**Antenna-measuring quadcopter**

**Who and why**
Satellite operators must prove a ground dish before it goes on air. Our crews will fly round the dish with a known radio source. We need a quadcopter that carries this source on a three-axis gimbal.

**What it must do**
- Transmit from 6 to 24 GHz, with linear polarisation at any angle.
- Point the beam up to 140° either side of the nose, and from 5° above the horizon to straight down.
- Turn the beam at 80°/s or more, and hold it within 0.5° in hover.
- Fly for 30 minutes.
- Give full thrust of at least twice its weight.

**Limits**
- Take-off mass: 6.7 kg.
- Hover power: 800 W, from 22.2 V packs, which our chargers serve.
- Rotors turn within a 1.5 m circle.
- Wind to 15 m/s, light rain, −10 to 40 °C.
- It works with our ground station on 2.4 GHz and 868 MHz.

**In the field**
- The complete radio payload comes off for calibration with one hand tool and no loose plugs.
- The operator arms the aircraft with the hand at least 100 mm from the height of the blades.

**Making and cost**
- 40 aircraft a year.
- Parts and labour under €15,000 each, without development.
- The maker is a small precision engineering shop. It cannot lay up composites, and may spend no more than €2,000 on tooling for any one part.

---

**What thirty minutes asks of the rotors**

I start with lift. At 6.7 kg each rotor holds 16.4 N in hover. I size the structure for 38 N per rotor, 152 N in all, which leaves room for mass growth.

Blade diameter decides endurance. Suppose the aircraft ends up at 7.7 kg, or 18.9 N a rotor. A 508 mm disc then needs 18.9^1.5 / √(2 × 1.225 × 0.203) = 117 W of ideal power. With 381 mm blades that rises by a third. With about half lost in blades, motors and controllers, the smaller blades would cost over 300 W more. Even the 508 mm discs, with 39 W of electronics, would take 975 W and empty a 444 Wh pack in 27 minutes. A 559 mm disc needs 106 W of ideal power, which saves 88 W in all, so I take 22 × 7 inch carbon propellers, two of each hand so that their torques cancel. On an 830 mm motor diagonal their tips would strike the legs. On 882 mm, neighbouring axes are 624 mm apart, so the discs clear each other by 65 mm. The blade tips sweep a 1,441 mm circle.

The motor gives 0.98 N m, which turns these blades at about 4,250 rpm and is 436 W. On 20 inch blades that torque would give 38 N, and on these about 38 × 20 / 22 = 34.5 N. Ideal power for 34.5 N is about 261 W, so the blades need a figure of merit of 0.6, which is reasonable. Hover takes 0.54 N m against 0.6 rated. Full throttle would ask for over 40 A, so the speed controllers hold each motor's current to 32 A.

The motors can stand on the arms or hang under them. Hanging, their thrust presses the mount against the tube, and the top stays free for satellite antennas and a hand. The price is that the blades turn at leg height. The legs therefore leave the belly inboard of the discs, pass the blade plane with about 20 mm to spare, and only then spread under the rotors.

**Carrying the thrust without a composite shop**

Carbon can still be bought as plain tube. The arms are 28 × 26 mm. From the outer face of the clamps to the rotor is 316 mm, so the root sees 38 × 316 = 12,000 N mm. On 553 mm³ that is 22 MPa, little for carbon. The bore also hides the speed controller's leads.

Two 7075 plates, 1.52 mm thick and 37.5 mm apart, take that moment as a pair of forces of about 320 N. Milled 6061 clamps join tube to plates. A dowel in a slot at each end of the tube sets reach and tilt, so no rotor is aligned by eye. Each pod is a milled head over a turned motor cup, clamped round the tube.

The shells carry little. Moulding them is out: one tool would pass the €2,000 limit, and €10,000 over 40 aircraft adds €250 to each. I sinter them in PA12, mostly with 1.2 mm walls. Nylon also lets 868 MHz and 2.4 GHz through, so the link antennas are bonded inside the belly. Its mass is the penalty, and I return to it below.

The legs are 12 mm carbon tubes in A356 sockets. A socket blends a flat flange into a barrel leaning 30°, which suits investment casting better than milling from solid.

**A horn for two octaves**

A plain round throat of 22.1 mm bore cuts off at 87.9 / 11.05 = 8.0 GHz, too high. A wider one would lower that, but also the next mode, which already starts at 10.4 GHz in this bore. Two horns would cover the band, but they double the bulk on the gimbal. Four ridges, 1.2 mm apart across the axis, lower the cut-off and give two polarisations from one aperture. Horn, radio and face disc turn together about the beam, so no microwave cable twists.

The radio sheds 12 W into a finned aluminium box. With 0.034 m² in a fan's draught I expect about 20 K of rise.

**Steady pointing**

Geared servos are small, but their backlash would eat into 0.5°. I use frameless direct-drive motors with 17-bit encoders. They need a well-balanced load, and a yoke that holds the drum on both sides rather than a single arm.

- **Pitch.** The drum is about 1.3 kg, with some 0.005 kg m² of inertia. Reaching 80°/s in 0.1 s takes 0.07 N m. Brass weights leave the centre of mass 2 mm behind the axis and 3 mm below it, at most 0.05 N m. The motor is rated 0.4.
- **Yaw.** Yoke and drum have about 0.012 kg m², which needs 0.17 N m against 0.5 rated. A 1 g side load of 20 N, 138 mm below the lower bearing, puts 140 N on it. That is light for a 6806.
- **Roll.** Taking 0.6 kg within 60 mm radius, it needs about 0.02 N m against 0.1.

The housings are turned, with stator seat and bearing seat cut in one chucking. The drum frame is bent 5052 sheet, whose cheeks are milled parallel after bending. Dowelled struts join the crown beam to both pitch pivots, so the nylon yoke only covers.

There are no brakes. The drum's bias swings it face-up to a stop when power is off, and a flat under its rear shell keeps it off the floor.

The payload hangs on silicone bushes. At about 52 N/mm and an estimated 2.8 kg it bounces at 22 Hz. The rotors turn at 52 Hz in hover, and at 49 Hz once the aircraft weighs 6.7 kg, when about a quarter of their shake gets through. Bushes of 68 N/mm would pass a third. That quarter counts on 2.8 kg, though the payload has to lose mass too: at 2.4 kg, say, it becomes 30%, and the bushes must then be softened to about 45 N/mm to bring it back. Flanged sleeves hold it even if the rubber fails.

**Power, leads and rain**

A 444 Wh six-cell pack lies under the dome. Four motors at 32 A plus electronics make about 136 A, so the main switch is a 200 A type. Capsule slip rings carry power and data through each gimbal axis.

Rain meets overlaps first: the dome laps an upstand, and labyrinths guard yaw and roll. What still enters leaves through drains. O-rings seal the arms.

**Putting it together and taking it apart**

The lower plate goes into the tub with its clamps and radios, then the arms, then the upper plate closes the clamps. The gimbal is built aside. It rises on four posts, whose pilots engage before the blind-mating connector does. Four M4 screws, in plain sight under the dome, hold it. Legs, pods, battery and dome follow.

**Against the brief**

- **Mass 6.7 kg: missed.** My parts sum is about 7.7 kg, still to be weighed. Nylon shells are one cause. 1.0 kg must come off, and the metal parts of the 2.8 kg payload have to give their share.
- **Hover at 800 W: missed.** With half the power lost, I estimate 4 × 106 / 0.5 + 39 = 887 W.
- **30 minutes: missed.** 444 / 887 gives 30 minutes, but only to an empty pack. At 6.7 kg hover needs 848 × (6.7 / 7.7)^1.5 + 39 = 727 W, which gives 37 minutes to an empty pack, to be measured. Lighter shells are the first change to try.
- **Thrust twice the weight:** missed. Peak torque gives 4 × 34.5 = 138 N, and 138 / 75.5 = 1.8. At 6.7 kg the same thrust is 2.1 times the weight, to be tested. On 20 inch blades it would be 152 / 75.5 = 2.0 now, with no margin, but hover would take 88 W more.
- **1.5 m circle:** met, 1,441 mm.
- **22.2 V packs:** met, 6 cells × 3.7 V = 22.2 V.
- **6 to 24 GHz:** to be tested. I expect only a modest match until the horn is tuned on an analyser.
- **Polarisation at any angle:** met; roll is endless.
- **Heading 140°:** the yaw axis gives 165° each way. Near 37° and 143° a carbon leg stands in a level beam; its effect is to be tested.
- **Elevation:** met in calm air, +10° to −90°. In a 15 m/s wind, 0.12 m² of frontal area at a drag coefficient of 1 gives 17 N and a tilt of about 12°. Facing into that wind, the beam stops about 2° below the horizon. With the wind behind, it stops about 12° short of straight down. Both are missed. At 6.7 kg the tilt grows to 14°, so the pitch stops must move to about 20° up and 105° down, and be set only when the tilt has been measured in wind, since the drag is a guess; yoke arch, drum flat and leg length have to be worked out to suit. At 20° up the middle of the beam passes through a rotor's disc on most headings, all but those near 0° and 90° from the nose; the effect of the blades is to be tested.
- **80°/s and 0.5°:** the torque is there; both to be tested.
- **Wind, rain and temperature:** to be tested.
- **Ground station:** both radios are fitted; range to be tested.
- **Payload removal:** not met yet. Four screws and one key release it, but the aircraft must first stand on four 50 mm blocks, since the posts need a drop of 17 mm to clear the belly and the drum has at most 10 mm under it. These blocks aren't in the model yet, and have to be added and supplied with the aircraft.
- **Arming:** met. The button is pressed through the dome's roof, about 150 mm above the blades. The operator's shins can be at blade height, though, so the autopilot locks the motors until the pilot sees everyone clear and gives a separate start command; this lock is to be proved with the propellers off.
- **€15,000:** not costed. Sintered shells, bought tubes and laser-cut plates serve it, but part prices and shop hours at 40 a year have to be added up before release.
- **€2,000 of tooling for a part:** not costed. The leg socket's casting and the foot's rubber mould are the ones to price.

One weakness remains at the ground. The level drum has 10 mm under it, and only 90 − 85 = 5 mm at its power-off stop, so landings must be gentle. That is no cure for rough ground: the legs must grow, by a length to be worked out from sink rate and terrain. The drum's face lies 97 mm from an axis only 90 mm high, so it may look straight down only in flight, and the autopilot has to level it before touchdown, which is still to be proved.

The model that follows has neither the lighter parts nor the longer legs nor the wider pitch range yet, and they hold up its release.

design.py (build123d, millimetres) builds the pieces and their assembly, and ends with product, the parts list, where each made piece names the folder of its shop programs. Its other words: bodies: what moves as one, the first standing still; joins: how the copies of a body hold; joints: a tree, each at 0 in the pose drawn; cables: drawn only; order: each copy with the way it comes from, and how far; show: about six seconds of the product at work; yearly: how many are made in a year; spec: the ratings, loads, sizes and flows of such a product; drives: what moves each axis; tools: tool points with their payload; balances: it walks, flies, swims or balances. Part 1 of 4:

FILE: design.py
"""Antenna-measuring quadcopter: four underslung rotors on carbon arms, and a 6 to 24 GHz radio on a three-axis gimbal."""

from collections import defaultdict, namedtuple
from functools import cache
from math import acos, atan, atan2, cos, degrees, hypot, pi, radians, sin, tan

from build123d import *


WALL, SKIN, PRINT_PLAY = 1.5, 1.2, 0.4  # a wall that carries load, one that only covers, and the play between printed pieces

# Body
BELLY_Z, TUB_H, BODY_R, SEAM_R = 293, 51, 136, 134.5
DOME_H, DOME_TOP_R, DOME_CROWN = 77.5, 110, 7
DOME_RIBS, DOME_RIB_H = 4, 12  # they cross under the roof
RIM_R, RIM_H, UPSTAND_H = 131, 5, 5  # the dome overlaps the tub's upstand, so that rain runs off outside
SNAP_ANGLES, SNAP_W, SNAP_ROOT, SNAP_TIP, BARB = (105, 250, 290), 16, 9, -17, 1.2
SNAP_RAMP = 40  # the front catches slope at this angle to the upright, and cam out as the dome is lifted; the rear one is square
KEY_ANGLE, KEY_W, KEY_Z = 98, 6, 2  # beside the rear tongue, which can't catch until the key lies in its notch
LIP_W, LIP_Z, LIP_OUT = 40, 5, 3.5  # a finger lip above the release
RELEASE_FACE, RELEASE_Z, RELEASE_D = 136, 40.5, 10  # a finger presses the rear tongue in through a rubber boot
BILGE_H, KERB_H, TUB_DRAIN = 7, 2.8, (0, 120)
ARM_SEAL_AT, ARM_SEAL_CORD, ARM_SEAL_SQUEEZE = 135, 2.5, 0.2
# The core plates work as a pair, 37.5 apart: the 38 N for which each arm is sized put 320 N into the plane of each.
CORE_T, CORE_R, CORE_FLAT, CORE_NOTCH = 1.52, 129, 106, 97
LEAD_HOLES = [(x, y) for x in (-64, 64) for y in (-44, 44)]
CLAMP_RADII, CLAMP_W, CLAMP_H, CLAMP_T, CLAMP_PITCH, CLAMP_GAP = (88, 122), 44, 18, 7, 36, 0.8
STALK_Y, STALK_D, STALK_ROOT_Z, STALK_BEND, STALK_FACE = -190, 21, 19, 48, -136.5
STALK_SCREWS, STALK_BLEND = [(-13.5, 35), (13.5, 35)], 15
DISH_D, DISH_Z, DISH_H, PUCK_D, PUCK_H, PUCK_SEAT = 82, 112, 7, 68, 10.5, 115
LAMP_AT, LAMP_SIZE = (39, -108), (14, 8)
BUTTON_R, BOOT_Z, BUTTON_POST_W, BUTTON_POST_SCREWS = 86, 81.5, 22, [(103, -6), (103, 6)]  # the button is pressed through the dome's roof, 150 above the blades
LINK_ANTENNAS, PILOT_ANTENNAS = [(-25, 118), (25, 118)], [(-116, 0, 90), (-24, -118, 0)]  # the pilot's two lie at right angles

# Arms and pods. A pod's origin is where the motor's axis meets the arm's, with X outward.
DIAGONAL, ARM_Z, ARM_D, ARM_WALL, ARM_L, ARM_END = 882, 321, 28, 1, 371, 12
ARM_ANGLES = (45, 135, 225, 315)
DOWEL_D, ARM_PIN_L, ARM_SLOT = 3, 6, 6  # a dowel in a slot at each end of the tube sets the rotor's reach and tilt
BOND = 0.1  # the glue line round a ground carbon tube
HEAD_D, HEAD_TOP, HEAD_BOTTOM, HEAD_FLAT, HEAD_ROOF, HEAD_EAVE = 65, 18, -17, 27, 18.5, -8
HEAD_ROOMS = ((31, -8, 1.3), (25.5, 1, 1.6), (16.5, 12.5, 1.9))  # half width, ceiling and wall of each step
HEAD_POCKETS, HEAD_POCKET_SIZE, HEAD_POCKET_TOP = [(-0.5, -12), (-0.5, 12)], (48, 9, 4.2), 16
POD_SCREWS, POD_SCREW_SEAT = [(x, y) for x in (-14, 14) for y in (-21, 21)], 3.4
TONGUE_END, TONGUE_W, TONGUE_BOTTOM, TONGUE_TOP = 43, 31.8, -13, -5
TONGUE_SCREWS, TONGUE_SCREW_SEAT, DRAIN_HOLE, DRAIN_D = [(37, -11.5), (37, 11.5)], -16.5, (44, 0), 2.5
CUP_D, CUP_TOP, CUP_DECK, CUP_BOTTOM, SADDLE_D, SADDLE_TOP = 68, -17.3, -21.8, -35, 34, -11
MOTOR_PCD, MOTOR_D, MOTOR_H, MOTOR_SCREW_SEAT = 25, 63, 27.2, -19.5
Grommet = namedtuple("Grommet", "hole bore length")
PHASE_GROMMET, CABLE_GROMMET, PLATE_GROMMET = Grommet(8, 5.5, 4.5), Grommet(10, 7.5, 3), Grommet(12, 9.5, 1.5)  # each passes the plugs of its leads
PHASE_HOLE, COAX_Z = (22, 0), 8
CUP_VENT_ANGLES, CUP_VENT_R, CUP_VENT_D, CUP_BORE = (32, 90, 148, 212, 270, 328), 24.5, 12, 10
NOSE_W, NOSE_END, CHIN, CUP_PLAY, SEAT_CHANNEL = 36, 48, (31, -31.5), 0.3, 11
ANTENNA_X, ANTENNA_Z, BRACKET_TIP_Z, BRACKET_KNEE, EYE_AT, EYE_D = 141, 23, 3, (49.5, -14.5), (31.5, 19), 9
BRACKET_ROOM_X, BRACKET_ROOM_W, BRACKET_ROOM_R, COVER_END, PANEL_DEPTH, EYE_HOLE = 51.5, 31, 5, 109, 1, 3.5
ANTENNA_SEAT_D, FACET_DEPTH = 35.2, 0.6
BRACKET_SOCKET, JACK_ROOM_D, JACK_HOLE, JACK_WALL = (15, 48.5), 28, 6.5, 2
PROP_D, PROP_PITCH, PROP_HUB_H, PROP_SCREWS, HUB_PLATE_T = 559, 178, 4.5, [(-6, 0), (6, 0)], 0.91
PROP_ANGLES = (-69, 54, -58, 53)
BLADE = ((8, 20, 0), (24, 24, 9), (44, 40, 24), (72, 52, 21), (110, 50, None), (165, 43, None), (225, 30, None), (266, 18, None), (PROP_D / 2, 6, None))  # radius, chord, angle
AEROFOIL = ((0, 0), (0.06, 0.6), (0.3, 1), (0.65, 0.75), (1, 0))  # share of the chord, share of the thickness
ESC_SIZE, ESC_SOCKETS, ESC_X = (16, 30, 6), (8, 21, 4.5), 35.5  # it lies on the tongue, with its sockets on top, where a finger reaches them when the cap is off

# Legs
LEG_ROOT, LEG_AZIMUTH, LEG_LEAN, LEG_D, LEG_L, LEG_TOP = (77, 92), 55, 30, 12, 320, 3.5
SOCKET_L, SOCKET_FLANGE, SOCKET_FLANGE_T, SET_SCREW_Z, SET_SCREW_BOSS = 27, ((-11, 13), 42), 3.5, -8.5, 19.5
SOCKET_SCREWS, SOCKET_LAND, ANCHOR_T = [(-5, -16), (-5, 16)], (40, 8, 9, 7), 4.76  # the land: its bar's length and width, its toe's reach and width
FOOT_H, FOOT_D, FOOT_NECK, FOOT_BORE, FOOT_VENT_D = 39, 31, 16, LEG_D + 0.1, 2.5

# Battery and avionics
BATTERY, TRAY_T, TRAY_H, TRAY_BEND, TRAY_PLAY, TRAY_LIPS, BATTERY_PAD_T = (190, 76, 62), 0.91, 12, 1, 1, (52, 50), 4
BATTERY_WINDOW, KEY_HOLE, DRIVER_HOLE = (130, 52, 14), 4, 6.5  # holes that let a key reach the power board, and a driver the lower units
TRAY_SCREWS = [(x, y) for x in (-78, 78) for y in (-20, 20)]
STRAP_X, STRAP_W, STRAP_T = 42, 20, 1.2
POWER_BOARD, POWER_HOLES, SPACER_H, POST_H, PCB_T = 76, [(x, y) for x in (-33, 33) for y in (-33, 33)], 8, 6, 1.6
MOTOR_OUTLET_X, MOTOR_OUTLET_H, INLETS, INLET_H, PAYLOAD_OUTLET = 19, 4.2, [(10, 10), (23, 10)], 12.7, (0, -31.5)
INLET_PINS, INLET_PIN_D = [(2.54 * (i - 1.5), 2.54 * (j - 1.5)) for i in range(4) for j in range(4)], 1.5  # of a press-fit M5 terminal
FIVE_VOLT_OUTLETS, RADIO_OUTLETS = [(-16, -18), (14, -18)], [(24, -18), (-26, -18)]
Unit = namedtuple("Unit", "at size holes")
DATA_RADIO = Unit((72, 0), (34, 50, 13), [(0, -19), (0, 19)])
TELEMETRY = Unit((-72, 0), (33, 56, 12), [(0, -19), (0, 19)])
RECEIVER = Unit((-16, 80), (40, 22, 10), [(-14, 0), (14, 0)])
CONVERTER = Unit((0, -80), (50, 26, 13), [(-19, 0), (19, 0)])
AUTOPILOT = Unit((0, -71), (82, 44, 14), [(x, y) for x in (-33, 33) for y in (-15, 15)])
POSITIONER = Unit((-16, 72), (56, 40, 14), [(-20, 0), (20, 0)])
POWER_SWITCH = Unit((29, 74), (30, 44, 16), [(0, -17), (0, 17)])
AUTOPILOT_DAMPER, SWITCH_LEADS = 8, [(-7, 0), (7, 0)]

# Payload mount and control housing
MOUNT_POSTS, MOUNT_POST_D = [(x, y) for x in (-50, 50) for y in (-50, 50)], 10  # four M4 on a 100 mm square
POST_PILOT, MOUNT_PILLAR_D, PILLAR_SPIGOT = (6, 8), 9, 7.6  # each post's pilot enters a pillar before the belly plug meets its socket
DAMPERS, DAMPER_D, DAMPER_H, DAMPER_NECK = [(x, y) for x in (-62, 62) for y in (-38.5, 38.5)], 18, 10, 11  # the deck lies on them
REBOUND_D, REBOUND_H, SLEEVE_D, SLEEVE_FLANGE_T = 15, 20, 7, 1.5
BELLY_PLUG_Y, BELLY_PLUG_SCREWS = 50, [(-17, 0), (17, 0)]
SHEET_T, DECK_Z = 1.9, 251
HOUSING_Z, HOUSING_H, HOUSING_W, HOUSING_L, HOUSING_SIDE, HOUSING_FLOOR_R = 226, 64, 208, 200, 104, 99
HOUSING_SCREWS, HOUSING_SCREW_SEAT = [(x, y) for x in (-87, 87) for y in (-54, 54)], 18
HOUSING_DRAINS, HOUSING_DRAIN_D = [(x, y) for x in (-36, 36) for y in (-82, 82)], 6  # rain that enters under the belly leaves through the floor, over the yoke's crown
STRIP_W, STRIP_H, STRIP_Z = 39, 5, 11
LIGHT_BOARD, LIGHT_BOARD_Y, LIGHT_HOLES, LIGHT_PLUG = (60, 16), -91, [(-26, 0), (26, 0)], (6, 3.5)
DRIVER_BOARD, DRIVER_HOLES, DECK_BOARD_Y = (50, 36), [(x, y) for x in (-21, 21) for y in (-14, 14)], 66
DRIVER_PLUGS, PLUG_H = {"bus in": (-8, 13.5), "bus out": (8, 13.5), "encoder": (8, -13.5), "motor": (-8, -13.5), "sensor": (21, 0)}, 7.3  # height when mated
YAW_PIN_D, YAW_STOP_R, PITCH_PIN_D, PITCH_STOP_R, PIN_GRIP, STOP_PLAY, OVERTRAVEL = 6, 47, 4, 42, 0.03, 1, 2

# Gimbal drives. A drive's origin is its mounting face, and its output points to -Z.
Drive = namedtuple("Drive", "bore outer width stator rotor hollow flange pcd nut_d nut_h thread")
YAW = Drive(30, 42, 7, 76, 48, 24, 54, 46, 45, 7, 1.5)  # bearings 6806, locknut KM6
PITCH = Drive(15, 24, 5, 68, 38, 10, 35, 28, 25, 5, 1)  # bearings 6802, locknut KM2
ROLL = Drive(17, 26, 5, 50, 29, 12.8, 37, 30, 28, 5, 1)  # bearings 6803, locknut KM3
IDLER = PITCH._replace(hollow=12.6)  # its bore seats the pitch slip ring, and passes that ring's plugs
CAPSULE_D, CAPSULE_L, CAPSULE_SCREWS, YAW_BRIDGE_H, FORK_H = 12.5, 26, [(-12, 0), (12, 0)], 20, 9  # the slip rings of yaw and pitch
CAP_T, CAP_FACE, MOTOR_ROOM, STACK, DRIVE_FLANGE_T, OUTPUT_T, PILOT_H, RING_H = 2, -3.2, 16, 8, 4.5, 4, 1.5, 5
BEARING_GRIP, BEARING_SLIP, WASHER_GAP, FLANGE_SEAT, MOTOR_LEAD_D = 0.01, 0.02, 1, 4, 8
YAW_RANGE, PITCH_UP, PITCH_DOWN, PITCH_POSE = 165, 10, 90, 6  # the drum pitches fully down only in flight

# Yoke. Its origin is the middle of the pitch axis.
PITCH_Z, YOKE_X, YOKE_GAP, YOKE_DEPTH, YOKE_RIDGE, YOKE_CREST = 90, 135, 104, 52, 118, 24
SHOULDER, ARCH_Z, CROWN_Z, CROWN_R = (55, 45), 108, 134.5, 98
KNEE_R, BEVEL_KNEE_R = 4, 20  # the arch's knee is tight beside the rims of the drum's bosses, and wide at the yoke's faces
CROWN_SCREW, TIP_SCREW = (82, 124), (111, -38)
BAR_W, BEAM_T, BEAM_END, BEAM_RELIEF, INSERT_T, INSERT_X = 18, 10, 88, 34, 8, 107
STRUT_W, STRUT_T, STRUT_FOOT_T, STRUT_KNEES = 14, 6, 4, ((85, 119), (119, 54))  # the struts join beam and inserts into one metal frame
STRUT_TOP, STRUT_FOOT, STRUT_PITCH, STRUT_DOWEL_L, STRUT_WINDOW_D = 66, 26.5, 8.5, 12, 8  # the screw of each joint, and a dowel to either side of it

# Drum. Its origin is the middle of the pitch axis, and the beam points to -Y.
DRUM_R, DRUM_FRONT, DRUM_REAR, BOSS_R, BOSS_X = 80, -97, 68, 51, 102
LOBE_X, LOBE_CORNER, LOBE_CORNER_R = 101.5, (80, 32), 15
LENS_X, LENS_D, LENS_PITCH, BEZEL_D, LENS_SEAM_D = 88, 12, 0.5, 17, 21
RING_D, DISC_D, DISC_T, WINDOW, PILLARS = 132, 127, 3, 62, [(x, z) for x in (-38.5, 38.5) for z in (-18, 18)]
SHELL_SCREWS = [(x, s * z) for x, z in ((-47.5, 57.5), (55, 54.5)) for s in (-1, 1)]
SHELL_SPIGOT_D, SHELL_SCREW_HOLE = 7, 3.6  # a spigot round each of these screws enters the front shell; the holes are ISO 273 coarse
WEB_Y, LEFT_CHEEK, RIGHT_CHEEK, FRAME_BEND, FRAME_NECK = 36, -77, 93, 3, 24
FRAME_T, CHEEK_T, SEAT_PLAY = 2.66, 2, 0.04  # the cheeks are milled to this after bending
WEB_SCREWS, WEB_BOARDS = [(x, z) for x in (-27, 27) for z in (-45, 45)], (-53, 53)
# The weights leave the drum's centre of mass 2 behind the pitch axis and 3 below it: without power it swings up to its stop, where it clears the floor.
WEIGHTS, WEIGHT_D, WEIGHT_H, SENSOR_AT = [(-11, -44), (11, -44)], 20, 20, (53, 0)
HEEL_ANGLE, HEEL = 13.5, 85  # the flat under the rear shell lies level at that stop, so far below the axis
IDLER_PCD, IDLER_PILOT, IDLER_BEARING_X = 36, 28, 94
BRIDGE_H, SLIP_RING_D, SLIP_RING_SCREWS = 16.5, 10, [(-9, 0), (9, 0)]
DRUM_VENTS, DRUM_VENT_SIZE = [(7 * k, -18) for k in range(-4, 5)], (28, 4)  # air enters under the radio's fins
FAN_AT, FAN_SIZE, FAN_SCREWS, GRILLE_D, GRILLE_PITCH, GRILLE_BAR = (0, 43), (40, 40, 10), [(-16, -16), (16, 16)], 37, 5, 1.2  # and leaves at the rear
FINS, FIN_PITCH, FIN_T, FIN_R = 11, 7, 1.2, 52  # on each long side of the radio box
BOX, BOX_FLOOR, LID_T, LID_SCREWS = (88, 64, 22), 2, 4, [(x, y) for x in (-39, 39) for y in (-27, 27)]
RADIO = Unit((0, 0), (64, 46, 12), [(x, y) for x in (-27, 27) for y in (-18, 18)])
# The horn: ridges with bevelled edges, 1.2 apart, in a throat of 22. The probes cross the gap 3.9 and 4.8 ahead of the back cavity's floor: under half a wavelength up to 31 GHz.
RIDGE_T, RIDGE_EDGE, RIDGE_L, RIDGE_IN, RIDGE_OUT, RIDGE_MOUTH, RIDGE_SCREWS, SLOT_DEPTH = 4, 0.5, 63, 0.6, 11, 27, (8.8, 14.3), 1
THROAT_H, THROAT_R, PEDESTAL_H, CAVITY_D, CAVITY_DEPTH = 21.5, 15, 5, 10, 3
PROBE_HEIGHTS, PROBE_D, PROBE_BORE, PROBE_SEAT = (0.9, 1.8), 0.5, 1.1, (0.55, 0.4)  # above the ridges' feet; pin and bore make a line of 50 ohms
FEED_HOLES, FEED_HOLE_D, JACK_L, FEED_PLUG_L, FEED_PLUG_THREAD = [(-20, -13), (20, 13)], 7, 7, 11, 4.5  # the radio's 2.92 mm jacks stand through the horn's base
LID_THREAD, RIDGE_THREAD, PILLAR_THREAD, POST_THREAD, PANE_T = 8, 4.8, 9, 10, 5
PILLAR_D, ABSORBER_T = 7, 10

# Sizes that follow from the others
LOWER_PLATE_Z, UPPER_PLATE_Z = ARM_Z - CLAMP_H - CORE_T, ARM_Z + CLAMP_H
PAD_H = LOWER_PLATE_Z - ANCHOR_T - BELLY_Z
MOUNT_PLATE_Z = DECK_Z + SHEET_T + REBOUND_H
MOUNT_POST_L = LOWER_PLATE_Z - MOUNT_PLATE_Z - SHEET_T
BATTERY_Z = UPPER_PLATE_Z + CORE_T + TRAY_T + BATTERY_PAD_T
BOOT_STEM = RELEASE_FACE - RIM_R - BARB - PRINT_PLAY
BUTTON_POST_H = BELLY_Z + TUB_H + BOOT_Z - BOOT_STEM - 3 - UPPER_PLATE_Z - CORE_T  # the boot's stem rests on the button
RIDGE_FOOT, THROAT_BORE_R = PEDESTAL_H - SLOT_DEPTH, RIDGE_OUT + 0.05
FOOT_BORE_END = BELLY_Z / cos(radians(LEG_LEAN)) - LEG_L - LEG_TOP
UP, DOWN, RIGHT, LEFT, BACK, FRONT = (0, 0, 1), (0, 0, -1), (1, 0, 0), (-1, 0, 0), (0, 1, 0), (0, -1, 0)
CUT, KEEP = Mode.SUBTRACT, Mode.INTERSECT
STANDING = (Align.CENTER, Align.CENTER, Align.MIN)
PITCHES = {2: 0.4, 2.5: 0.45, 3: 0.5, 4: 0.7}
CLEARANCE = {2: 2.4, 2.5: 2.9, 3: 3.4, 4: 4.5}
COUNTERBORE, CLOSE_COUNTERBORE, ARM_SEAT = 6.5, 6, ARM_D + 2 * BOND  # the counterbores are for M3
CLINCH_HOLE = {3: 4.2, 4: 5.4}


def site(x=0, y=0, z=0, up=UP):
    """A place whose Z points along up."""
    return Location(Plane((x, y, z), z_dir=up))


def polar(r, angle):
    return (r * cos(radians(angle)), r * sin(radians(angle)))


def bolt_circle(pcd):
    return [polar(pcd / 2, angle) for angle in (45, 135, 225, 315)]


def shifted(points, by):
    return [(x + by[0], y + by[1]) for x, y in points]


def outline(points, plane=Plane.XY):
    """A polygon; a corner with a third number is rounded to that radius."""
    with BuildSketch(plane) as sketch:
        Polygon(*[p[:2] for p in points], align=None)
        for x, y, radius in (p for p in points if len(p) > 2):
            fillet(sketch.vertices().sort_by_distance((x, y, 0))[0], radius)
    return sketch.sketch


def rounds(places, d, z0, z1, mode=Mode.ADD):
    """A cylinder from z0 to z1 at each place."""
    with Locations(*places), Locations((0, 0, min(z0, z1))):
        Cylinder(d / 2, abs(z1 - z0), align=STANDING, mode=mode)


def holes(places, d, z0, z1):
    rounds(places, d, z0, z1, CUT)


def countersinks(places, d):
    """Seats for ISO 10642 heads, flush with each place."""
    with Locations(*places), Locations((0, 0, -0.62 * d)):
        Cone(d / 2, 1.12 * d, 0.62 * d, align=STANDING, mode=CUT)


def tapped(places, d, depth):
    """Blind tapped holes below each place: the thread, and the core hole three pitches deeper."""
    holes(places, d, -depth, 0)
    holes(places, d - PITCHES[d], -depth - 3 * PITCHES[d], 0)


def block(x, y, z, mode=Mode.ADD):
    """A box between two values each of x, y and z."""
    with Locations((sum(x) / 2, sum(y) / 2, sum(z) / 2)):
        Box(abs(x[1] - x[0]), abs(y[1] - y[0]), abs(z[1] - z[0]), mode=mode)


def slab(at, length, width, radius, height, mode=Mode.ADD):
    """A block with round corners that stands on a place."""
    with BuildSketch(at) as sketch:
        RectangleRounded(length, width, radius)
    extrude(sketch.sketch, height, mode=mode)


def turned(profile, mode=Mode.ADD):
    """A body of revolution about Z from (radius, z) corners."""
    revolve(outline(profile, Plane.XZ), Axis.Z, mode=mode)


def arc_slot(plane, radius, start, end, width):
    with BuildSketch(plane) as sketch:
        for first, last in ((start, (start + end) / 2), ((start + end) / 2, end)):
            SlotArc(Edge.make_circle(radius, start_angle=first, end_angle=last), width)
    return sketch.sketch


def corners(x, y, angle):
    """Four places, mirrored in X and Y, whose own X points outward at that angle."""
    return [Location((sx * x, sy * y, 0), turn) for sx, sy, turn in ((1, 1, angle), (-1, 1, 180 - angle), (-1, -1, 180 + angle), (1, -1, -angle))]


ARMS = [Rot(0, 0, angle) for angle in ARM_ANGLES]
LEGS = corners(*LEG_ROOT, LEG_AZIMUTH)
LEG_SCREWS = [leg * Pos(*screw) for leg in LEGS for screw in SOCKET_SCREWS]
ANCHOR_THREADS = [ARMS[0].inverse() * place for place in LEG_SCREWS[:2]]
ARM_SCREWS = [(r, side * CLAMP_PITCH / 2) for r in CLAMP_RADII for side in (-1, 1)]
CLAMP_SCREWS = [arm * Pos(*screw) for arm in ARMS for screw in ARM_SCREWS]
LOWER_UNIT_SCREWS = [p for unit in (DATA_RADIO, TELEMETRY, RECEIVER, CONVERTER) for p in shifted(unit.holes, unit.at)]
CUP_VENTS = [polar(CUP_VENT_R, angle) for angle in CUP_VENT_ANGLES]
RELEASE = Rot(0, 0, SNAP_ANGLES[0]) * site(RELEASE_FACE, 0, RELEASE_Z, RIGHT)
DOWN_THE_LEG = Rot(0, 180 - LEG_LEAN, 0)
SET_SCREW = site(0, 0, SET_SCREW_Z, RIGHT)
BOOT = ARMS[0] * Pos(BUTTON_R, 0, BOOT_Z)


# ---------------------------------------------------------------- Airframe


def stalk_foot(y):
    return outline([(-19, 43, 7), (-12, 4, 10), (12, 4, 10), (19, 43, 7)], Plane.XZ.offset(-y))


def socket_land(play=0):
    """The T on top of a leg socket. It passes through the belly, so that the screws clamp metal on metal."""
    length, width, reach, toe = SOCKET_LAND
    x = SOCKET_SCREWS[0][0]
    with BuildSketch() as sketch:
        with Locations((x, 0)):
            SlotOverall(length + 2 * play, width + 2 * play, rotation=90)
        with Locations(((x + reach) / 2, 0)):
            SlotOverall(reach - x + 2 * play, toe + 2 * play)
    return sketch.sketch


@cache
def make_tub():
    """Lower body shell, held between the leg sockets and their anchors. The origin is the middle of the belly."""
    arm_z, rim_z, top = ARM_Z - BELLY_Z, TUB_H - RIM_H, TUB_H + UPSTAND_H
    arms, upstand = [arm * site(0, 0, arm_z, RIGHT) for arm in ARMS], SEAM_R - WALL - PRINT_PLAY
    with BuildPart() as room:
        with BuildSketch(Plane.XZ) as section:
            with BuildLine():
                Polyline((SEAM_R + 0.5 - SKIN, rim_z), (RIM_R, rim_z), (RIM_R, top), (0, top), (0, SKIN), (SEAM_R - 0.3 - SKIN, SKIN))
                ThreePointArc((SEAM_R - 0.3 - SKIN, SKIN), (BODY_R - SKIN, arm_z), (SEAM_R + 0.5 - SKIN, rim_z))
            make_face()
            fillet(section.vertices().group_by(Axis.Y)[0].sort_by(Axis.X)[-1], 4 - SKIN)
        revolve(axis=Axis.Z)
        # pads under the leg anchors, rings round the arm seals, a thick bilge and a thick wall behind the stalk
        with BuildSketch():
            with Locations(*LEGS):
                with Locations((SOCKET_FLANGE[0][0] - 1, 0)):
                    RectangleRounded(32, SOCKET_FLANGE[1] + 2, 5, align=(Align.MIN, Align.CENTER))
        extrude(amount=PAD_H, mode=CUT)
        holes(arms, ARM_D + 7, ARM_SEAL_AT - 3.2, BODY_R)
        turned([(RIM_R, 0), (BODY_R, 0), (BODY_R, BILGE_H + 4), (RIM_R + 0.5, BILGE_H), (RIM_R, PAD_H)], CUT)
        block((-24, 24), (STALK_FACE, STALK_FACE + 5), (0, TUB_H), CUT)
        holes([site(x, STALK_FACE, z, BACK) for x, z in STALK_SCREWS], 9, 0, 8)
        # kerbs round the openings over the payload, so that water leaves by the drain
        holes(MOUNT_POSTS, MOUNT_POST_D + 2 + 2 * SKIN, 0, KERB_H)
        holes(LOWER_UNIT_SCREWS, DRIVER_HOLE + 2 * SKIN, 0, KERB_H)
        slab(Pos(0, BELLY_PLUG_Y), 26 + 2 * SKIN, 12 + 2 * SKIN, 2 + SKIN, KERB_H, CUT)
    with BuildPart() as tub:
        with BuildSketch(Plane.XZ) as section:
            with BuildLine():
                Polyline((SEAM_R, TUB_H - 0.3), (SEAM_R - 0.3, TUB_H), (upstand, TUB_H), (upstand - 0.6, top), (0, top), (0, 0), (SEAM_R - 0.5, 0))
                ThreePointArc((SEAM_R - 0.5, 0), (BODY_R, arm_z), (SEAM_R, TUB_H - 0.3))
            make_face()
            fillet(section.vertices().group_by(Axis.Y)[0].sort_by(Axis.X)[-1], 4)
        revolve(axis=Axis.Z)
        for arm in ARMS:
            with BuildSketch(Plane(arm * Pos(0, 0, arm_z))):
                with BuildLine():
                    Polyline((BODY_R + 5, 15.5), (BODY_R + 5, 0), (BODY_R - 6, 0), (BODY_R - 6, 21.5), (BODY_R - 3.5, 21.5))
                    RadiusArc((BODY_R - 3.5, 21.5), (BODY_R + 5, 15.5), -10)
                make_face()
            revolve(axis=Axis.X.located(arm * Pos(0, 0, arm_z)))
        extrude(stalk_foot(STALK_FACE), -7)
        rounds([RELEASE], RELEASE_D + 4, -2, 0)
        add(room.part, mode=CUT)
        holes(arms, ARM_D + 2 * PRINT_PLAY, RIM_R - 8, BODY_R + 6)
        holes(arms, ARM_D + 2 * ARM_SEAL_CORD * (1 - ARM_SEAL_SQUEEZE), ARM_SEAL_AT - 0.66 * ARM_SEAL_CORD, ARM_SEAL_AT + 0.66 * ARM_SEAL_CORD)
        holes([RELEASE], RELEASE_D, -4, 0)
        holes(CLAMP_SCREWS, 7.4, PAD_H - 2.2, PAD_H)
        for leg in LEGS:
            extrude(leg * socket_land(PRINT_PLAY / 2), PAD_H, mode=CUT)
        holes(MOUNT_POSTS, MOUNT_POST_D + 2, 0, KERB_H)
        holes(LOWER_UNIT_SCREWS, DRIVER_HOLE, 0, KERB_H)
        holes([TUB_DRAIN], DRAIN_D, 0, SKIN)
        holes([site(x, STALK_FACE, z, BACK) for x, z in STALK_SCREWS], 4, 0, 8)
        holes([site(0, STALK_FACE, STALK_ROOT_Z, BACK)], 12 + PRINT_PLAY, 0, 6)
        with Locations(Rot(0, 0, KEY_ANGLE)):
            block((RIM_R - 1, SEAM_R), (-KEY_W / 2 - PRINT_PLAY, KEY_W / 2 + PRINT_PLAY), (TUB_H + KEY_Z - PRINT_PLAY, top), CUT)
        slab(Pos(0, BELLY_PLUG_Y), 26, 12, 2, KERB_H, CUT)
        slab(Pos(*LAMP_AT), LAMP_SIZE[0] - 2.6, LAMP_SIZE[1] - 2.6, 1, SKIN, CUT)
    return tub.part


def dome_section(wall, roof):
    crown, shoulder = (0, DOME_H + DOME_CROWN - roof), (DOME_TOP_R - 0.7 * wall, DOME_H + 1 - roof)
    with BuildSketch(Plane.XZ) as section:
        with BuildLine():
            Polyline(crown, (0, 0), (SEAM_R - wall, 0))
            ThreePointArc((SEAM_R - wall, 0), (127 - wall, 41), shoulder)
            TangentArc(crown, shoulder, tangent=(1, 0))
        make_face()
        fillet(section.vertices().sort_by_distance((DOME_TOP_R, DOME_H, 0))[0], 10 - wall)
    return section.sketch


def snap_tongue(square):
    """Section of a tongue. Its catch is square, or a ramp that bears on the rim's edge."""
    face, back, catch = RIM_R - PRINT_PLAY, RIM_R - PRINT_PLAY - WALL, -RIM_H - PRINT_PLAY
    slope = 1 / tan(radians(SNAP_RAMP))
    hook = [(RIM_R + BARB, catch), (face, catch)] if square else [(RIM_R + BARB, -RIM_H - 0.1 - BARB * slope), (face, -RIM_H - 0.1 + PRINT_PLAY * slope)]
    return [(back, SNAP_ROOT + 5), (back, SNAP_TIP), (face - 0.6, SNAP_TIP), (RIM_R + BARB, catch - 7), *hook, (face, SNAP_ROOT, 0.7), (SEAM_R - 1.5, SNAP_ROOT), (SEAM_R - 3.5, SNAP_ROOT + 13)]


@cache
def make_dome():
    """Battery lid, with three snap tongues that catch under the tub's rim: press the release, and lift by the lip. The origin is the middle of the seam."""
    lip = [(SEAM_R - 1.2, LIP_Z), (SEAM_R + LIP_OUT, LIP_Z, 0.8), (SEAM_R + LIP_OUT, LIP_Z + 2.5, 1), (SEAM_R - 2.2, LIP_Z + 7)]
    key = [(-KEY_W / 2 + 1.2, KEY_Z), (KEY_W / 2 - 1.2, KEY_Z), (KEY_W / 2, KEY_Z + 1.5), (KEY_W / 2, SNAP_ROOT), (-KEY_W / 2, SNAP_ROOT), (-KEY_W / 2, KEY_Z + 1.5)]

    def sector(section, angle, width):
        span = degrees(width / RIM_R)
        revolve(outline(section, Plane.XZ.rotated((0, 0, angle - span / 2))), Axis.Z, span)

    with BuildPart() as room:
        revolve(dome_section(WALL, SKIN), Axis.Z)
        with PolarLocations(0, DOME_RIBS, start_angle=20, angular_range=180):
            block((-SEAM_R, SEAM_R), (-WALL / 2, WALL / 2), (DOME_H + DOME_CROWN - SKIN - DOME_RIB_H, 2 * DOME_H), CUT)
    with BuildPart() as dome:
        revolve(dome_section(0, 0), Axis.Z)
        add(room.part, mode=CUT)
        for angle in SNAP_ANGLES:
            sector(snap_tongue(angle == SNAP_ANGLES[0]), angle, SNAP_W)
        sector(lip, SNAP_ANGLES[0], LIP_W)
        extrude(outline(key, Plane.YZ.rotated((0, 0, KEY_ANGLE)).offset(RIM_R - 1)), 3.2, dir=(*polar(1, KEY_ANGLE), 0))
        rounds([BOOT], RELEASE_D + 4, -2, 0)
        holes([BOOT], RELEASE_D, -4, 1)
    return dome.part


@cache
def make_button_post():
    """Holds the arming button under the dome's roof. It is built about the middle of the upper plate's top, with X along an arm."""
    (foot, _), half, spine = BUTTON_POST_SCREWS[0], BUTTON_POST_W / 2, BUTTON_R + 9
    with BuildPart() as post:
        slab(Pos((spine + foot + 6) / 2, 0), foot + 6 - spine, BUTTON_POST_W, 0.5, 2.4)
        block((spine, spine + 2), (-half, half), (0, BUTTON_POST_H))
        slab(Pos(BUTTON_R + 1.5, 0, BUTTON_POST_H - 3.5), 19, BUTTON_POST_W, 0.5, 3.5)
        for y in (-half + WALL, half):
            extrude(outline([(spine + 1, 1), (foot + 5, 1), (spine + 5, BUTTON_POST_H - 8), (spine + 1, BUTTON_POST_H - 2)], Plane.XZ.offset(-y)), WALL, dir=FRONT)
        holes(BUTTON_POST_SCREWS, CLEARANCE[3], 0, 3)
        holes([(BUTTON_R, 0)], 8 + PRINT_PLAY, 0, BUTTON_POST_H)
    return post.part


def core_outline(windows):
    """What both core plates share: the edge, the holes for clamps and pillars, and windows over the arms that are named."""
    with BuildSketch() as sketch:
        Circle(CORE_R)
        Rectangle(2 * CORE_FLAT, 2 * CORE_FLAT, mode=KEEP)
        with PolarLocations(0, 4):
            Polygon((CORE_NOTCH, -44), (CORE_FLAT, -55), (CORE_FLAT, 55), (CORE_NOTCH, 44), align=None, mode=CUT)
        fillet(sketch.vertices(), 10)
        with Locations(*[arm * Pos(CLAMP_RADII[0] + 15, 0) for arm in windows]):
            RectangleRounded(17, 26, 5, mode=CUT)
        with Locations(*CLAMP_SCREWS):
            Circle(CLEARANCE[3] / 2, mode=CUT)
        with Locations(*MOUNT_POSTS):
            Circle(PILLAR_SPIGOT / 2 + 0.1, mode=CUT)
    return sketch.sketch


@cache
def make_lower_plate():
    with BuildPart() as plate:
        extrude(core_outline(ARMS), CORE_T)
        slab(Pos(), 54, 54, 12, CORE_T, CUT)
        slab(Pos(0, BELLY_PLUG_Y), 20, 8, 3.5, CORE_T, CUT)
        for at, length, width in (((-66, 0), 40, 28), ((66, 0), 40, 28), ((0, -66), 28, 40), (RECEIVER.at, 18, 18), ((28, 74), 30, 24)):
            slab(Pos(*at), length, width, 8, CORE_T, CUT)
        holes([(x, y) for x in (-84, 84) for y in (-34, 34)], 14, 0, CORE_T)
        holes(LEG_SCREWS, CLEARANCE[4], 0, CORE_T)
        holes(POWER_HOLES + LOWER_UNIT_SCREWS + shifted(BELLY_PLUG_SCREWS, (0, BELLY_PLUG_Y)), CLEARANCE[3], 0, CORE_T)
    return plate.part


@cache
def make_upper_plate():
    with BuildPart() as plate:
        extrude(core_outline(ARMS[1:]), CORE_T)
        slab(Pos(), *BATTERY_WINDOW, CORE_T, CUT)
        slab(Pos(*AUTOPILOT.at), 52, 34, 8, CORE_T, CUT)
        slab(Pos(*POSITIONER.at), 28, 28, 8, CORE_T, CUT)
        for x in (-STRAP_X, STRAP_X):
            for side in (-1, 1):
                slab(Pos(x, side * (BATTERY[1] / 2 + 2)), STRAP_W + 4, 4, 1.9, CORE_T, CUT)
        holes([ARMS[0] * Pos(*screw) for screw in BUTTON_POST_SCREWS], CLEARANCE[3], 0, CORE_T)
        holes(POWER_HOLES, KEY_HOLE, 0, CORE_T)
        holes(LEAD_HOLES + shifted(SWITCH_LEADS, POWER_SWITCH.at), PLATE_GROMMET.hole, 0, CORE_T)
        units = [p for unit in (AUTOPILOT, POSITIONER, POWER_SWITCH) for p in shifted(unit.holes, unit.at)]
        holes(TRAY_SCREWS + units, CLEARANCE[3], 0, CORE_T)
    return plate.part


@cache
def make_leg_anchor():
    """Leads a leg's load into the four screws of an arm's saddles. X runs along the arm; two of the four are turned over."""
    inner, outer, y = CLAMP_RADII[0] - 5, CLAMP_RADII[1] - 14, CLAMP_PITCH / 2
    with BuildPart() as anchor:
        with BuildSketch():
            add(outline([(inner, -y - 5, 4.5), (CORE_R, -y - 5), (CORE_R, y + 13), (outer, y + 13, 4), (outer - 8, y + 5, 6), (inner, y + 5, 4.5), (inner, y - 5, 4.5), (outer, y - 5, 8), (outer, 5 - y, 8), (inner, 5 - y, 4.5)]))
            Circle(CORE_R, mode=KEEP)
        extrude(amount=ANCHOR_T)
        holes(ARM_SCREWS, CLEARANCE[3], 0, ANCHOR_T)
        holes(ANCHOR_THREADS, 4, 0, ANCHOR_T)
    return anchor.part


def clamp_half(hole):
    """Half of an arm clamp. The arm runs along Z through the origin, and the plate lies at Y = CLAMP_H."""
    with BuildPart() as clamp:
        with BuildSketch():
            with Locations((0, (CLAMP_H + CLAMP_GAP / 2) / 2)):
                RectangleRounded(CLAMP_W, CLAMP_H - CLAMP_GAP / 2, 1)
            Circle(ARM_D / 2, mode=CUT)
        extrude(amount=CLAMP_T / 2, both=True)
        holes([site(side * CLAMP_PITCH / 2, 0, 0, BACK) for side in (-1, 1)], hole, 0, CLAMP_H)
    return clamp.part


@cache
def make_arm_saddle():
    with BuildPart() as saddle:
        add(clamp_half(3))
        holes([site(up=BACK)], DOWEL_D - PIN_GRIP, 0, CLAMP_H)
    return saddle.part


@cache
def make_arm_cap():
    return clamp_half(CLEARANCE[3])


@cache
def make_tube(d, wall, length):
    with BuildPart() as tube:
        turned([(d / 2 - wall, 0), (d / 2 - 0.3, 0), (d / 2, 0.5), (d / 2, length - 0.5), (d / 2 - 0.3, length), (d / 2 - wall, length)])
    return tube.part


@cache
def make_arm_tube():
    """Bought ground and slotted to the drawing: below at the root, above at the tip. X is up."""
    with BuildPart() as tube:
        add(make_tube(ARM_D, ARM_WALL, ARM_L))
        for side, end in ((-1, 0), (1, ARM_L)):
            with BuildSketch(Plane.YZ * Pos(0, end)):
                SlotCenterToCenter(2 * ARM_SLOT, DOWEL_D + 0.05, rotation=90)
            extrude(amount=side * ARM_D, mode=CUT)
    return tube.part


@cache
def make_leg_tube():
    """The set screw passes through one wall as a cross pin, and doesn't press on the carbon."""
    with BuildPart() as tube:
        add(make_tube(LEG_D, 1, LEG_L))
        holes([(DOWN_THE_LEG * Pos(0, 0, LEG_TOP)).inverse() * SET_SCREW], 3.2, 7, SET_SCREW_BOSS)
    return tube.part


def head_room(half_width, wall):
    with BuildSketch(Plane.XY.offset(HEAD_BOTTOM)) as sketch:
        Circle(HEAD_D / 2 - wall)
        with Locations((HEAD_FLAT - wall, 0)):
            Rectangle(HEAD_D, 2 * half_width + 0.2, align=(Align.MAX, Align.CENTER), mode=KEEP)
        fillet([v for v in sketch.vertices() if abs(v.Y) > 1], 4.5)
    return sketch.sketch


def head_plan():
    """The head seen from above, with its tongue."""
    with BuildSketch(Plane.XY.offset(HEAD_BOTTOM)) as sketch:
        Circle(HEAD_D / 2)
        with Locations((TONGUE_END / 2, 0)):
            RectangleRounded(TONGUE_END, TONGUE_W, 1.5)
    return sketch.sketch


def head_roof():
    return outline([(-HEAD_D / 2 - 1, HEAD_BOTTOM), (HEAD_D / 2 + 1, HEAD_BOTTOM), (HEAD_D / 2 + 1, HEAD_EAVE - 2), (HEAD_ROOF, HEAD_TOP, 8), (-HEAD_ROOF, HEAD_TOP, 8), (-HEAD_D / 2 - 1, HEAD_EAVE - 2)], Plane.YZ)


def tongue_section():
    return outline([(-TONGUE_W / 2, TONGUE_TOP), (-TONGUE_W / 2, TONGUE_BOTTOM, 3.6), (TONGUE_W / 2, TONGUE_BOTTOM, 3.6), (TONGUE_W / 2, TONGUE_TOP)], Plane.YZ.offset(HEAD_FLAT))


def head_window():
    with BuildSketch(Plane.YZ * Pos(0, TONGUE_TOP, HEAD_FLAT)) as sketch:
        RectangleRounded(22, 15, 2.6, align=(Align.CENTER, Align.MIN))
    return sketch.sketch


def head_pockets():
    with BuildSketch(Plane.XY.offset(HEAD_BOTTOM)) as sketch:
        with Locations(*HEAD_POCKETS):
            RectangleRounded(*HEAD_POCKET_SIZE)
    return sketch.sketch


@cache
def make_pod_head():
    """Upper half of the clamp on an arm's tip: clocked by a dowel, and bonded. Its tongue carries the speed controller and the cap or bracket."""
    with BuildPart() as head:
        extrude(head_plan(), HEAD_TOP - HEAD_BOTTOM)
        extrude(head_roof(), HEAD_D, both=True, mode=KEEP)
        with BuildSketch(Plane.YZ.offset(HEAD_FLAT)):
            Rectangle(HEAD_D, HEAD_D)
            add(Plane.YZ.offset(HEAD_FLAT).to_local_coords(tongue_section()), mode=CUT)
        extrude(amount=TONGUE_END, mode=CUT)
        for half_width, ceiling, wall in HEAD_ROOMS:
            extrude(head_room(half_width, wall), ceiling - HEAD_BOTTOM, mode=CUT)
        extrude(head_pockets(), HEAD_POCKET_TOP - HEAD_BOTTOM, mode=CUT)
        holes([site(up=RIGHT)], ARM_SEAT, -HEAD_D, ARM_END)
        extrude(head_window(), -2 * WALL, mode=CUT)
        holes(POD_SCREWS, CLEARANCE[3], HEAD_BOTTOM, HEAD_TOP)
        holes(POD_SCREWS, COUNTERBORE, POD_SCREW_SEAT, HEAD_TOP)
        holes(TONGUE_SCREWS, 3, TONGUE_BOTTOM, TONGUE_TOP)
        holes([(ARM_END - ARM_SLOT, 0)], DOWEL_D - PIN_GRIP, 0, HEAD_TOP)
    return head.part


def motor_cup_profile():
    r = CUP_D / 2
    return [(CUP_BORE / 2, SADDLE_TOP), (SADDLE_D / 2, SADDLE_TOP), (SADDLE_D / 2, CUP_TOP), (r - 1.2, CUP_TOP), (r, CUP_TOP - 1.2), (r, CUP_BOTTOM + 0.4), (r - 0.4, CUP_BOTTOM),
            (r - WALL + 0.3, CUP_BOTTOM), (r - WALL, CUP_BOTTOM + 0.3), (r - WALL, CUP_DECK), (CUP_BORE / 2, CUP_DECK)]


@cache
def make_motor_cup():
    """The skirt round the motor. Its saddle is the lower half of the clamp."""
    with BuildPart() as cup:
        turned(motor_cup_profile())
        holes([site(up=RIGHT)], ARM_D, -SADDLE_D, SADDLE_D)
        holes(bolt_circle(MOTOR_PCD), CLEARANCE[3], CUP_DECK, 0)
        holes(bolt_circle(MOTOR_PCD), CLOSE_COUNTERBORE, MOTOR_SCREW_SEAT, 0)
        holes(POD_SCREWS, 3, CUP_DECK, CUP_TOP)
        holes([PHASE_HOLE], PHASE_GROMMET.hole, CUP_DECK, CUP_TOP)
        holes(CUP_VENTS, CUP_VENT_D, CUP_DECK, CUP_TOP)
    return cup.part

def tongue_room(top):
    with BuildSketch(Plane.YZ * Pos(0, (top + TONGUE_BOTTOM) / 2, HEAD_FLAT)) as sketch:
        RectangleRounded(TONGUE_W + 0.3, top - TONGUE_BOTTOM, 3.4)
    return sketch.sketch


def drain_slots():
    for x, turn in ((41, 0), (41.5, 90)):
        with BuildSketch(Plane.XY.offset(CUP_BOTTOM) * Pos(x, 0)) as sketch:
            SlotOverall(10, 3.6, rotation=turn)
        yield sketch.sketch


def screw_seats():
    """Two channels in the chin, open toward the cup."""
    with BuildSketch(Plane.XY.offset(CUP_BOTTOM)) as sketch:
        with Locations(*shifted(TONGUE_SCREWS, (-2, 0))):
            SlotCenterToCenter(SEAT_CHANNEL, COUNTERBORE)
    return sketch.sketch


def seat_on_pod(room_top, room_end):
    """Cuts what cap and bracket share: the room for the tongue, the hollow against the cup, the screw seats and the cross-shaped drain."""
    extrude(tongue_room(room_top), room_end - HEAD_FLAT, mode=CUT)
    holes([(0, 0)], CUP_D + 2 * CUP_PLAY, CUP_BOTTOM, HEAD_BOTTOM)
    holes(TONGUE_SCREWS, CLEARANCE[3], CUP_BOTTOM, TONGUE_BOTTOM + 1)
    extrude(screw_seats(), TONGUE_SCREW_SEAT - CUP_BOTTOM, mode=CUT)
    for slot in list(drain_slots()):
        extrude(slot, TONGUE_SCREW_SEAT - CUP_BOTTOM, mode=CUT)
    holes([DRAIN_HOLE], DRAIN_D, CUP_BOTTOM, TONGUE_BOTTOM + 1)


@cache
def make_pod_cap():
    with BuildPart() as cap:
        side = [(HEAD_FLAT - 8, HEAD_TOP), (HEAD_FLAT - 8, CHIN[1]), (CHIN[0] + 2, CHIN[1]), (NOSE_END, -17), (NOSE_END, HEAD_TOP, 17)]
        extrude(outline(side, Plane.XZ), NOSE_W / 2, both=True)
        chamfer([e for face in cap.faces().filter_by(Axis.Y) for e in face.edges() if e.center().X > HEAD_FLAT - 7 and e.center().Z > CHIN[1] + 1 and e.center().Z > -17], 4.5)
        block((0, HEAD_FLAT), (-NOSE_W, NOSE_W), (CUP_BOTTOM, HEAD_TOP + 1), CUT)
        seat_on_pod(5.5, TONGUE_END + 1)
        block((HEAD_FLAT, TONGUE_END - 0.5), (-11.5, 11.5), (0, 9.5), CUT)
    return cap.part


def bracket_side():
    tip, (x, z) = ANTENNA_X + NOSE_W / 2, shifted([polar(EYE_D / 2, 45)], EYE_AT)[0]
    with BuildSketch(Plane.XZ) as sketch:
        add(outline([(HEAD_FLAT, EYE_AT[1]), (HEAD_FLAT, CHIN[1]), CHIN, (*BRACKET_KNEE, 6.5), (tip, BRACKET_TIP_Z), (tip, HEAD_TOP), (x + z - HEAD_TOP, HEAD_TOP, 7), (x, z)]))
        with Locations(EYE_AT):
            Circle(EYE_D / 2)
    return sketch.sketch


def bracket_panel(y):
    return outline([(55, 12, 3), (55, -6, 3), (121, 5.4, 2.6), (121, 12, 2.6)], Plane.XZ.offset(y))


def root_facet(y):
    return outline([(21, -12, 2.5), (33.5, -12, 2.5), (32, 2, 20), (26.5, 15, 2.5), (21, 15, 2.5)], Plane.XZ.offset(y))


def bracket_plan(z, start, width, radius):
    with BuildSketch(Plane.XY.offset(z)) as sketch:
        with Locations((start, 0)):
            RectangleRounded(ANTENNA_X + width / 2 - start, width, radius, align=(Align.MIN, Align.CENTER))
        with Locations((ANTENNA_X, 0)):
            Rectangle(width, 2 * width, align=(Align.MIN, Align.CENTER), mode=CUT)
            Circle(width / 2)
    return sketch.sketch


@cache
def make_antenna_bracket():
    """Carries a position antenna clear of the rotor, and takes the place of the pod's cap."""
    with BuildPart() as bracket:
        extrude(bracket_side(), NOSE_W / 2, both=True)
        extrude(bracket_plan(CUP_BOTTOM, 0, NOSE_W, 1), 70, mode=KEEP)
        rounds([(ANTENNA_X, 0)], ANTENNA_SEAT_D, HEAD_TOP, ANTENNA_Z)
        for side in (-1, 1):
            extrude(bracket_panel(side * NOSE_W / 2), PANEL_DEPTH, both=True, mode=CUT)
            extrude(root_facet(side * NOSE_W / 2), FACET_DEPTH, both=True, mode=CUT)
        extrude(bracket_plan(CUP_BOTTOM, BRACKET_ROOM_X, BRACKET_ROOM_W, BRACKET_ROOM_R), HEAD_TOP - WALL - CUP_BOTTOM, mode=CUT)
        holes([(ANTENNA_X, 0)], JACK_ROOM_D, 0, ANTENNA_Z - JACK_WALL)
        holes([(ANTENNA_X, 0)], JACK_HOLE, 0, ANTENNA_Z)
        holes([site(EYE_AT[0], 0, EYE_AT[1], BACK)], EYE_HOLE, -NOSE_W, NOSE_W)
        seat_on_pod(*BRACKET_SOCKET)
        holes([site(0, 0, COAX_Z, RIGHT)], CABLE_GROMMET.hole, HEAD_FLAT, BRACKET_ROOM_X + 1)
    return bracket.part


@cache
def make_bracket_cover():
    """Closes the bracket's underside as far as the opening under the antenna."""
    slope = degrees(atan2(BRACKET_TIP_Z - BRACKET_KNEE[1], ANTENNA_X + NOSE_W / 2 - BRACKET_KNEE[0]))
    underside = Location((BRACKET_KNEE[0], 0, BRACKET_KNEE[1]), (0, -slope, 0))
    with BuildPart() as cover:
        with Locations(underside):
            block((0, COVER_END - BRACKET_KNEE[0]), (-NOSE_W, NOSE_W), (0, 6))
            block((0, COVER_END), (1.3 - BRACKET_ROOM_W / 2, BRACKET_ROOM_W / 2 - 1.3), (1.2, 6), CUT)
        extrude(bracket_plan(CUP_BOTTOM, BRACKET_ROOM_X + 0.1, BRACKET_ROOM_W - 0.2, BRACKET_ROOM_R), 70, mode=KEEP)
    return cover.part


@cache
def make_hub_plate():
    with BuildPart() as plate:
        rounds([(0, 0)], 20, 0, HUB_PLATE_T)
        holes([(0, 0)], 4.3, 0, HUB_PLATE_T)
        holes(PROP_SCREWS, CLEARANCE[3], 0, HUB_PLATE_T)
    return plate.part


@cache
def make_stalk():
    """Holds the compass puck ahead of the body. It is built about the middle of the belly."""
    with BuildLine(Plane.YZ) as path:
        FilletPolyline((STALK_FACE, STALK_ROOT_Z), (STALK_Y, STALK_ROOT_Z), (STALK_Y, DISH_Z + 1), radius=STALK_BEND)
    root = Plane.XZ.offset(-STALK_FACE) * Pos(0, STALK_ROOT_Z)
    with BuildPart() as stalk:
        extrude(stalk_foot(STALK_FACE), 4.5)
        fillet(stalk.faces().sort_by(Axis.Y)[0].edges(), 2.5)
        loft([stalk.faces().sort_by(Axis.Y)[0], Plane.XZ.offset(STALK_BLEND - STALK_FACE) * Pos(0, STALK_ROOT_Z + 1) * Face(Wire.make_circle(STALK_D / 2 - 1))])
        with BuildSketch(root):
            Circle(STALK_D / 2)
        sweep(path=path.line)
        with BuildSketch(Plane.YZ * Pos(STALK_Y, 0)):
            r = DISH_D / 2
            add(outline([(0, DISH_Z - 14), (STALK_D / 2 - 0.4, DISH_Z - 14), (STALK_D / 2 + 0.6, DISH_Z, 4), (r, DISH_Z, 1.5), (r, DISH_Z + DISH_H, 1.5), (PUCK_D / 2 + 0.2, DISH_Z + DISH_H), (PUCK_D / 2 + 0.2, PUCK_SEAT), (0, PUCK_SEAT)]))
        revolve(axis=Axis((0, STALK_Y, 0), UP))
        with BuildSketch(root):
            Circle(STALK_D / 2 - 2.5)
        sweep(path=path.line, mode=CUT)
        rounds([site(0, STALK_FACE, STALK_ROOT_Z, BACK)], STALK_D - 3, -3, 0)
        rounds([site(0, STALK_FACE, STALK_ROOT_Z, BACK)], 12, 0, 4)
        holes([site(0, STALK_FACE, STALK_ROOT_Z, BACK)], 8.6, -3, 4)
        holes([(0, STALK_Y)], 8.6, DISH_Z, PUCK_SEAT)
        screws = [site(x, STALK_FACE, z, FRONT) for x, z in STALK_SCREWS]
        holes(screws, CLEARANCE[3], 0, 3)
        holes(screws, 6.2, 2.5, STALK_BLEND)
    return stalk.part


@cache
def socket_casting(stock=0):
    """The origin is where the leg's axis meets the belly, with X outward. The land has that stock for milling."""
    (inner, outer), width = SOCKET_FLANGE
    with BuildPart() as socket:
        with BuildSketch(Plane(DOWN_THE_LEG) * Rot(90, 0, 0)):
            add(outline([(0, -10), (10.5, -10), (11.5, 12, 30), (9, SOCKET_L, 2), (0, SOCKET_L)]))
        revolve(axis=Axis.Z.located(DOWN_THE_LEG))
        with Locations(SET_SCREW * Pos(0, 0, 11)):
            Cone(8, 4, SET_SCREW_BOSS - 11, align=STANDING)
        block((inner, 30), (-30, 30), (-40, 0), KEEP)
        slab(Pos((inner + outer) / 2, 0, -SOCKET_FLANGE_T), outer - inner, width, 5, SOCKET_FLANGE_T)
        for z, x, along, across in ((-SOCKET_FLANGE_T, 2, 10.8, 17), (-7, 4, 10.6, 13), (-15, 8, 10, 10.6)):
            with BuildSketch(Plane.XY.offset(z) * Location((x, 0, 0), 90)):
                Ellipse(across, along)
        loft()
        extrude(socket_land(), PAD_H + stock)
        holes(SOCKET_SCREWS, 7.8, -SOCKET_L, -SOCKET_FLANGE_T)
    return socket.part


@cache
def make_leg_socket():
    """An aluminium casting, in which the leg is bonded."""
    with BuildPart() as socket:
        add(socket_casting())
        holes([DOWN_THE_LEG], LEG_D + 2 * BOND, LEG_TOP, SOCKET_L + 1)
        holes(SOCKET_SCREWS, CLEARANCE[4], -SOCKET_FLANGE_T, PAD_H)
        holes([SET_SCREW], 3, 8, SET_SCREW_BOSS)
    return socket.part


UP_THE_LEG = Rot(0, -LEG_LEAN, 0)
FOOT_VENT = UP_THE_LEG * site(0, 0, FOOT_H - 4, LEFT)


def foot_body():
    """The origin is where the leg's axis meets the floor, with X outward."""
    lean, sole = tan(radians(LEG_LEAN)), -3
    flare = ((3, sole, 0, FOOT_D / 2), (7, -4.6, 3, 12.6), (13, -7.8, 12, 10), (22, -22 * lean, 25, 8.4), (30, -30 * lean, LEG_LEAN, 8.1), (FOOT_H, -FOOT_H * lean, LEG_LEAN, FOOT_NECK / 2))
    with BuildPart() as foot:
        for z, x, tilt, radius in flare:
            with BuildSketch(Location((x, 0, z), (0, -tilt, 0))):
                Circle(radius)
        loft()
        with BuildSketch(Plane.XZ * Pos(sole, 0)):
            add(outline([(0, 0), (FOOT_D / 2 - 6, 0, 10), (FOOT_D / 2, 1.6, 1), (FOOT_D / 2, 3), (0, 3)]))
        revolve(axis=Axis((sole, 0, 0), UP))
    return foot.part


@cache
def make_foot():
    with BuildPart() as foot:
        add(foot_body())
        holes([UP_THE_LEG], FOOT_BORE, FOOT_BORE_END, 2 * FOOT_H)
        holes([FOOT_VENT], FOOT_VENT_D, 0, FOOT_NECK)
    return foot.part


def bent_lip(reach, height, t, radius):
    """Section of a flange that is bent up from a sheet on Z = 0, with its inner face at reach."""
    return [(reach - radius - 1, 0), (reach + t, 0, radius + t), (reach + t, height), (reach, height), (reach, t, radius), (reach - radius - 1, t)]


def tray_base():
    with BuildSketch() as sketch:
        RectangleRounded(BATTERY[0] + 2 * (TRAY_PLAY - TRAY_BEND), BATTERY[1] + 2 * (TRAY_PLAY - TRAY_BEND), 5)
        RectangleRounded(*BATTERY_WINDOW, mode=CUT)
        with Locations(*TRAY_SCREWS):
            Circle(CLEARANCE[3] / 2, mode=CUT)
        with Locations(*POWER_HOLES):
            Circle(KEY_HOLE / 2, mode=CUT)
    return sketch.sketch


@cache
def make_battery_tray():
    with BuildPart() as tray:
        extrude(tray_base(), TRAY_T)
        for turn, reach, width in ((0, BATTERY[0], TRAY_LIPS[1]), (90, BATTERY[1], TRAY_LIPS[0]), (180, BATTERY[0], TRAY_LIPS[1]), (270, BATTERY[1], TRAY_LIPS[0])):
            extrude(outline(bent_lip(reach / 2 + TRAY_PLAY, TRAY_H, TRAY_T, TRAY_BEND), Plane.XZ.rotated((0, 0, turn))), width / 2, both=True)
    return tray.part


@cache
def make_battery_pad():
    with BuildPart() as pad:
        slab(Pos(), BATTERY[0] - 4, BATTERY[1] - 2, 5, BATTERY_PAD_T)
        slab(Pos(), *BATTERY_WINDOW, BATTERY_PAD_T, CUT)
        holes(POWER_HOLES, KEY_HOLE, 0, BATTERY_PAD_T)
        holes(TRAY_SCREWS, 8, 0, BATTERY_PAD_T)
    return pad.part


def bare_board(length, width, screws, d):
    with BuildPart() as board:
        slab(Pos(), length, width, 2, PCB_T)
        holes(screws, d, 0, PCB_T)
    return board.part


@cache
def make_power_board():
    with BuildPart() as board:
        add(bare_board(POWER_BOARD, POWER_BOARD, POWER_HOLES, 3.2))
        holes([p for at in INLETS for p in shifted(INLET_PINS, at)], INLET_PIN_D, 0, PCB_T)
    return board.part


@cache
def make_driver_board():
    return bare_board(*DRIVER_BOARD, DRIVER_HOLES, 3.2)


@cache
def make_light_board():
    return bare_board(*LIGHT_BOARD, LIGHT_HOLES, 2.2)


# ---------------------------------------------------------------- Gimbal drives
# Each is a frameless motor on a hollow shaft. The locknut clamps inner rings, rotor and encoder ring against the shaft's shoulder.
# The rear outer ring slides in the cap, where a wave washer preloads the pair and keeps the front one, a light press fit, on its shoulder.
# Stator and rotor are bonded with retaining compound, and the locknut has threadlocker.


def front_bearing_z(drive):
    return CAP_FACE - MOTOR_ROOM - drive.width


def output_z(drive):
    return front_bearing_z(drive) - 1.8 - OUTPUT_T


def nut_z(drive):
    return CAP_FACE + drive.width + RING_H


def shaft_end_z(drive):
    return nut_z(drive) + drive.nut_h + 0.5


def drive_screws(drive):
    return bolt_circle(drive.stator + 9)


def encoder_screws(drive):
    return [(x, drive.outer / 2 + 7) for x in (-7, 7)]


def drive_flat(drive):
    return drive.stator / 2 + WALL + 0.3


def motor_lead(drive):
    return (0, 5 - drive.stator / 2)


def pilot_bore(drive):
    """Takes the pilot on the shaft's flange with 0.05 of play."""
    return drive.bore + 2.05


def cap_pilot(drive):
    return drive.outer + BEARING_SLIP + 5


def drive_cutout(drive, play=0.3):
    """What a plate that carries a drive leaves open: the pilot, the read head, the motor's lead and the screws."""
    with BuildSketch() as sketch:
        Circle((cap_pilot(drive) + play) / 2)
        with Locations((0, drive.outer / 2)):
            RectangleRounded(21, 24, 2)
        with Locations((0, motor_lead(drive)[1] / 2)):
            SlotCenterToCenter(-motor_lead(drive)[1], MOTOR_LEAD_D + 1, rotation=90)
        with Locations(*drive_screws(drive)):
            Circle(CLEARANCE[3] / 2)
    return sketch.sketch
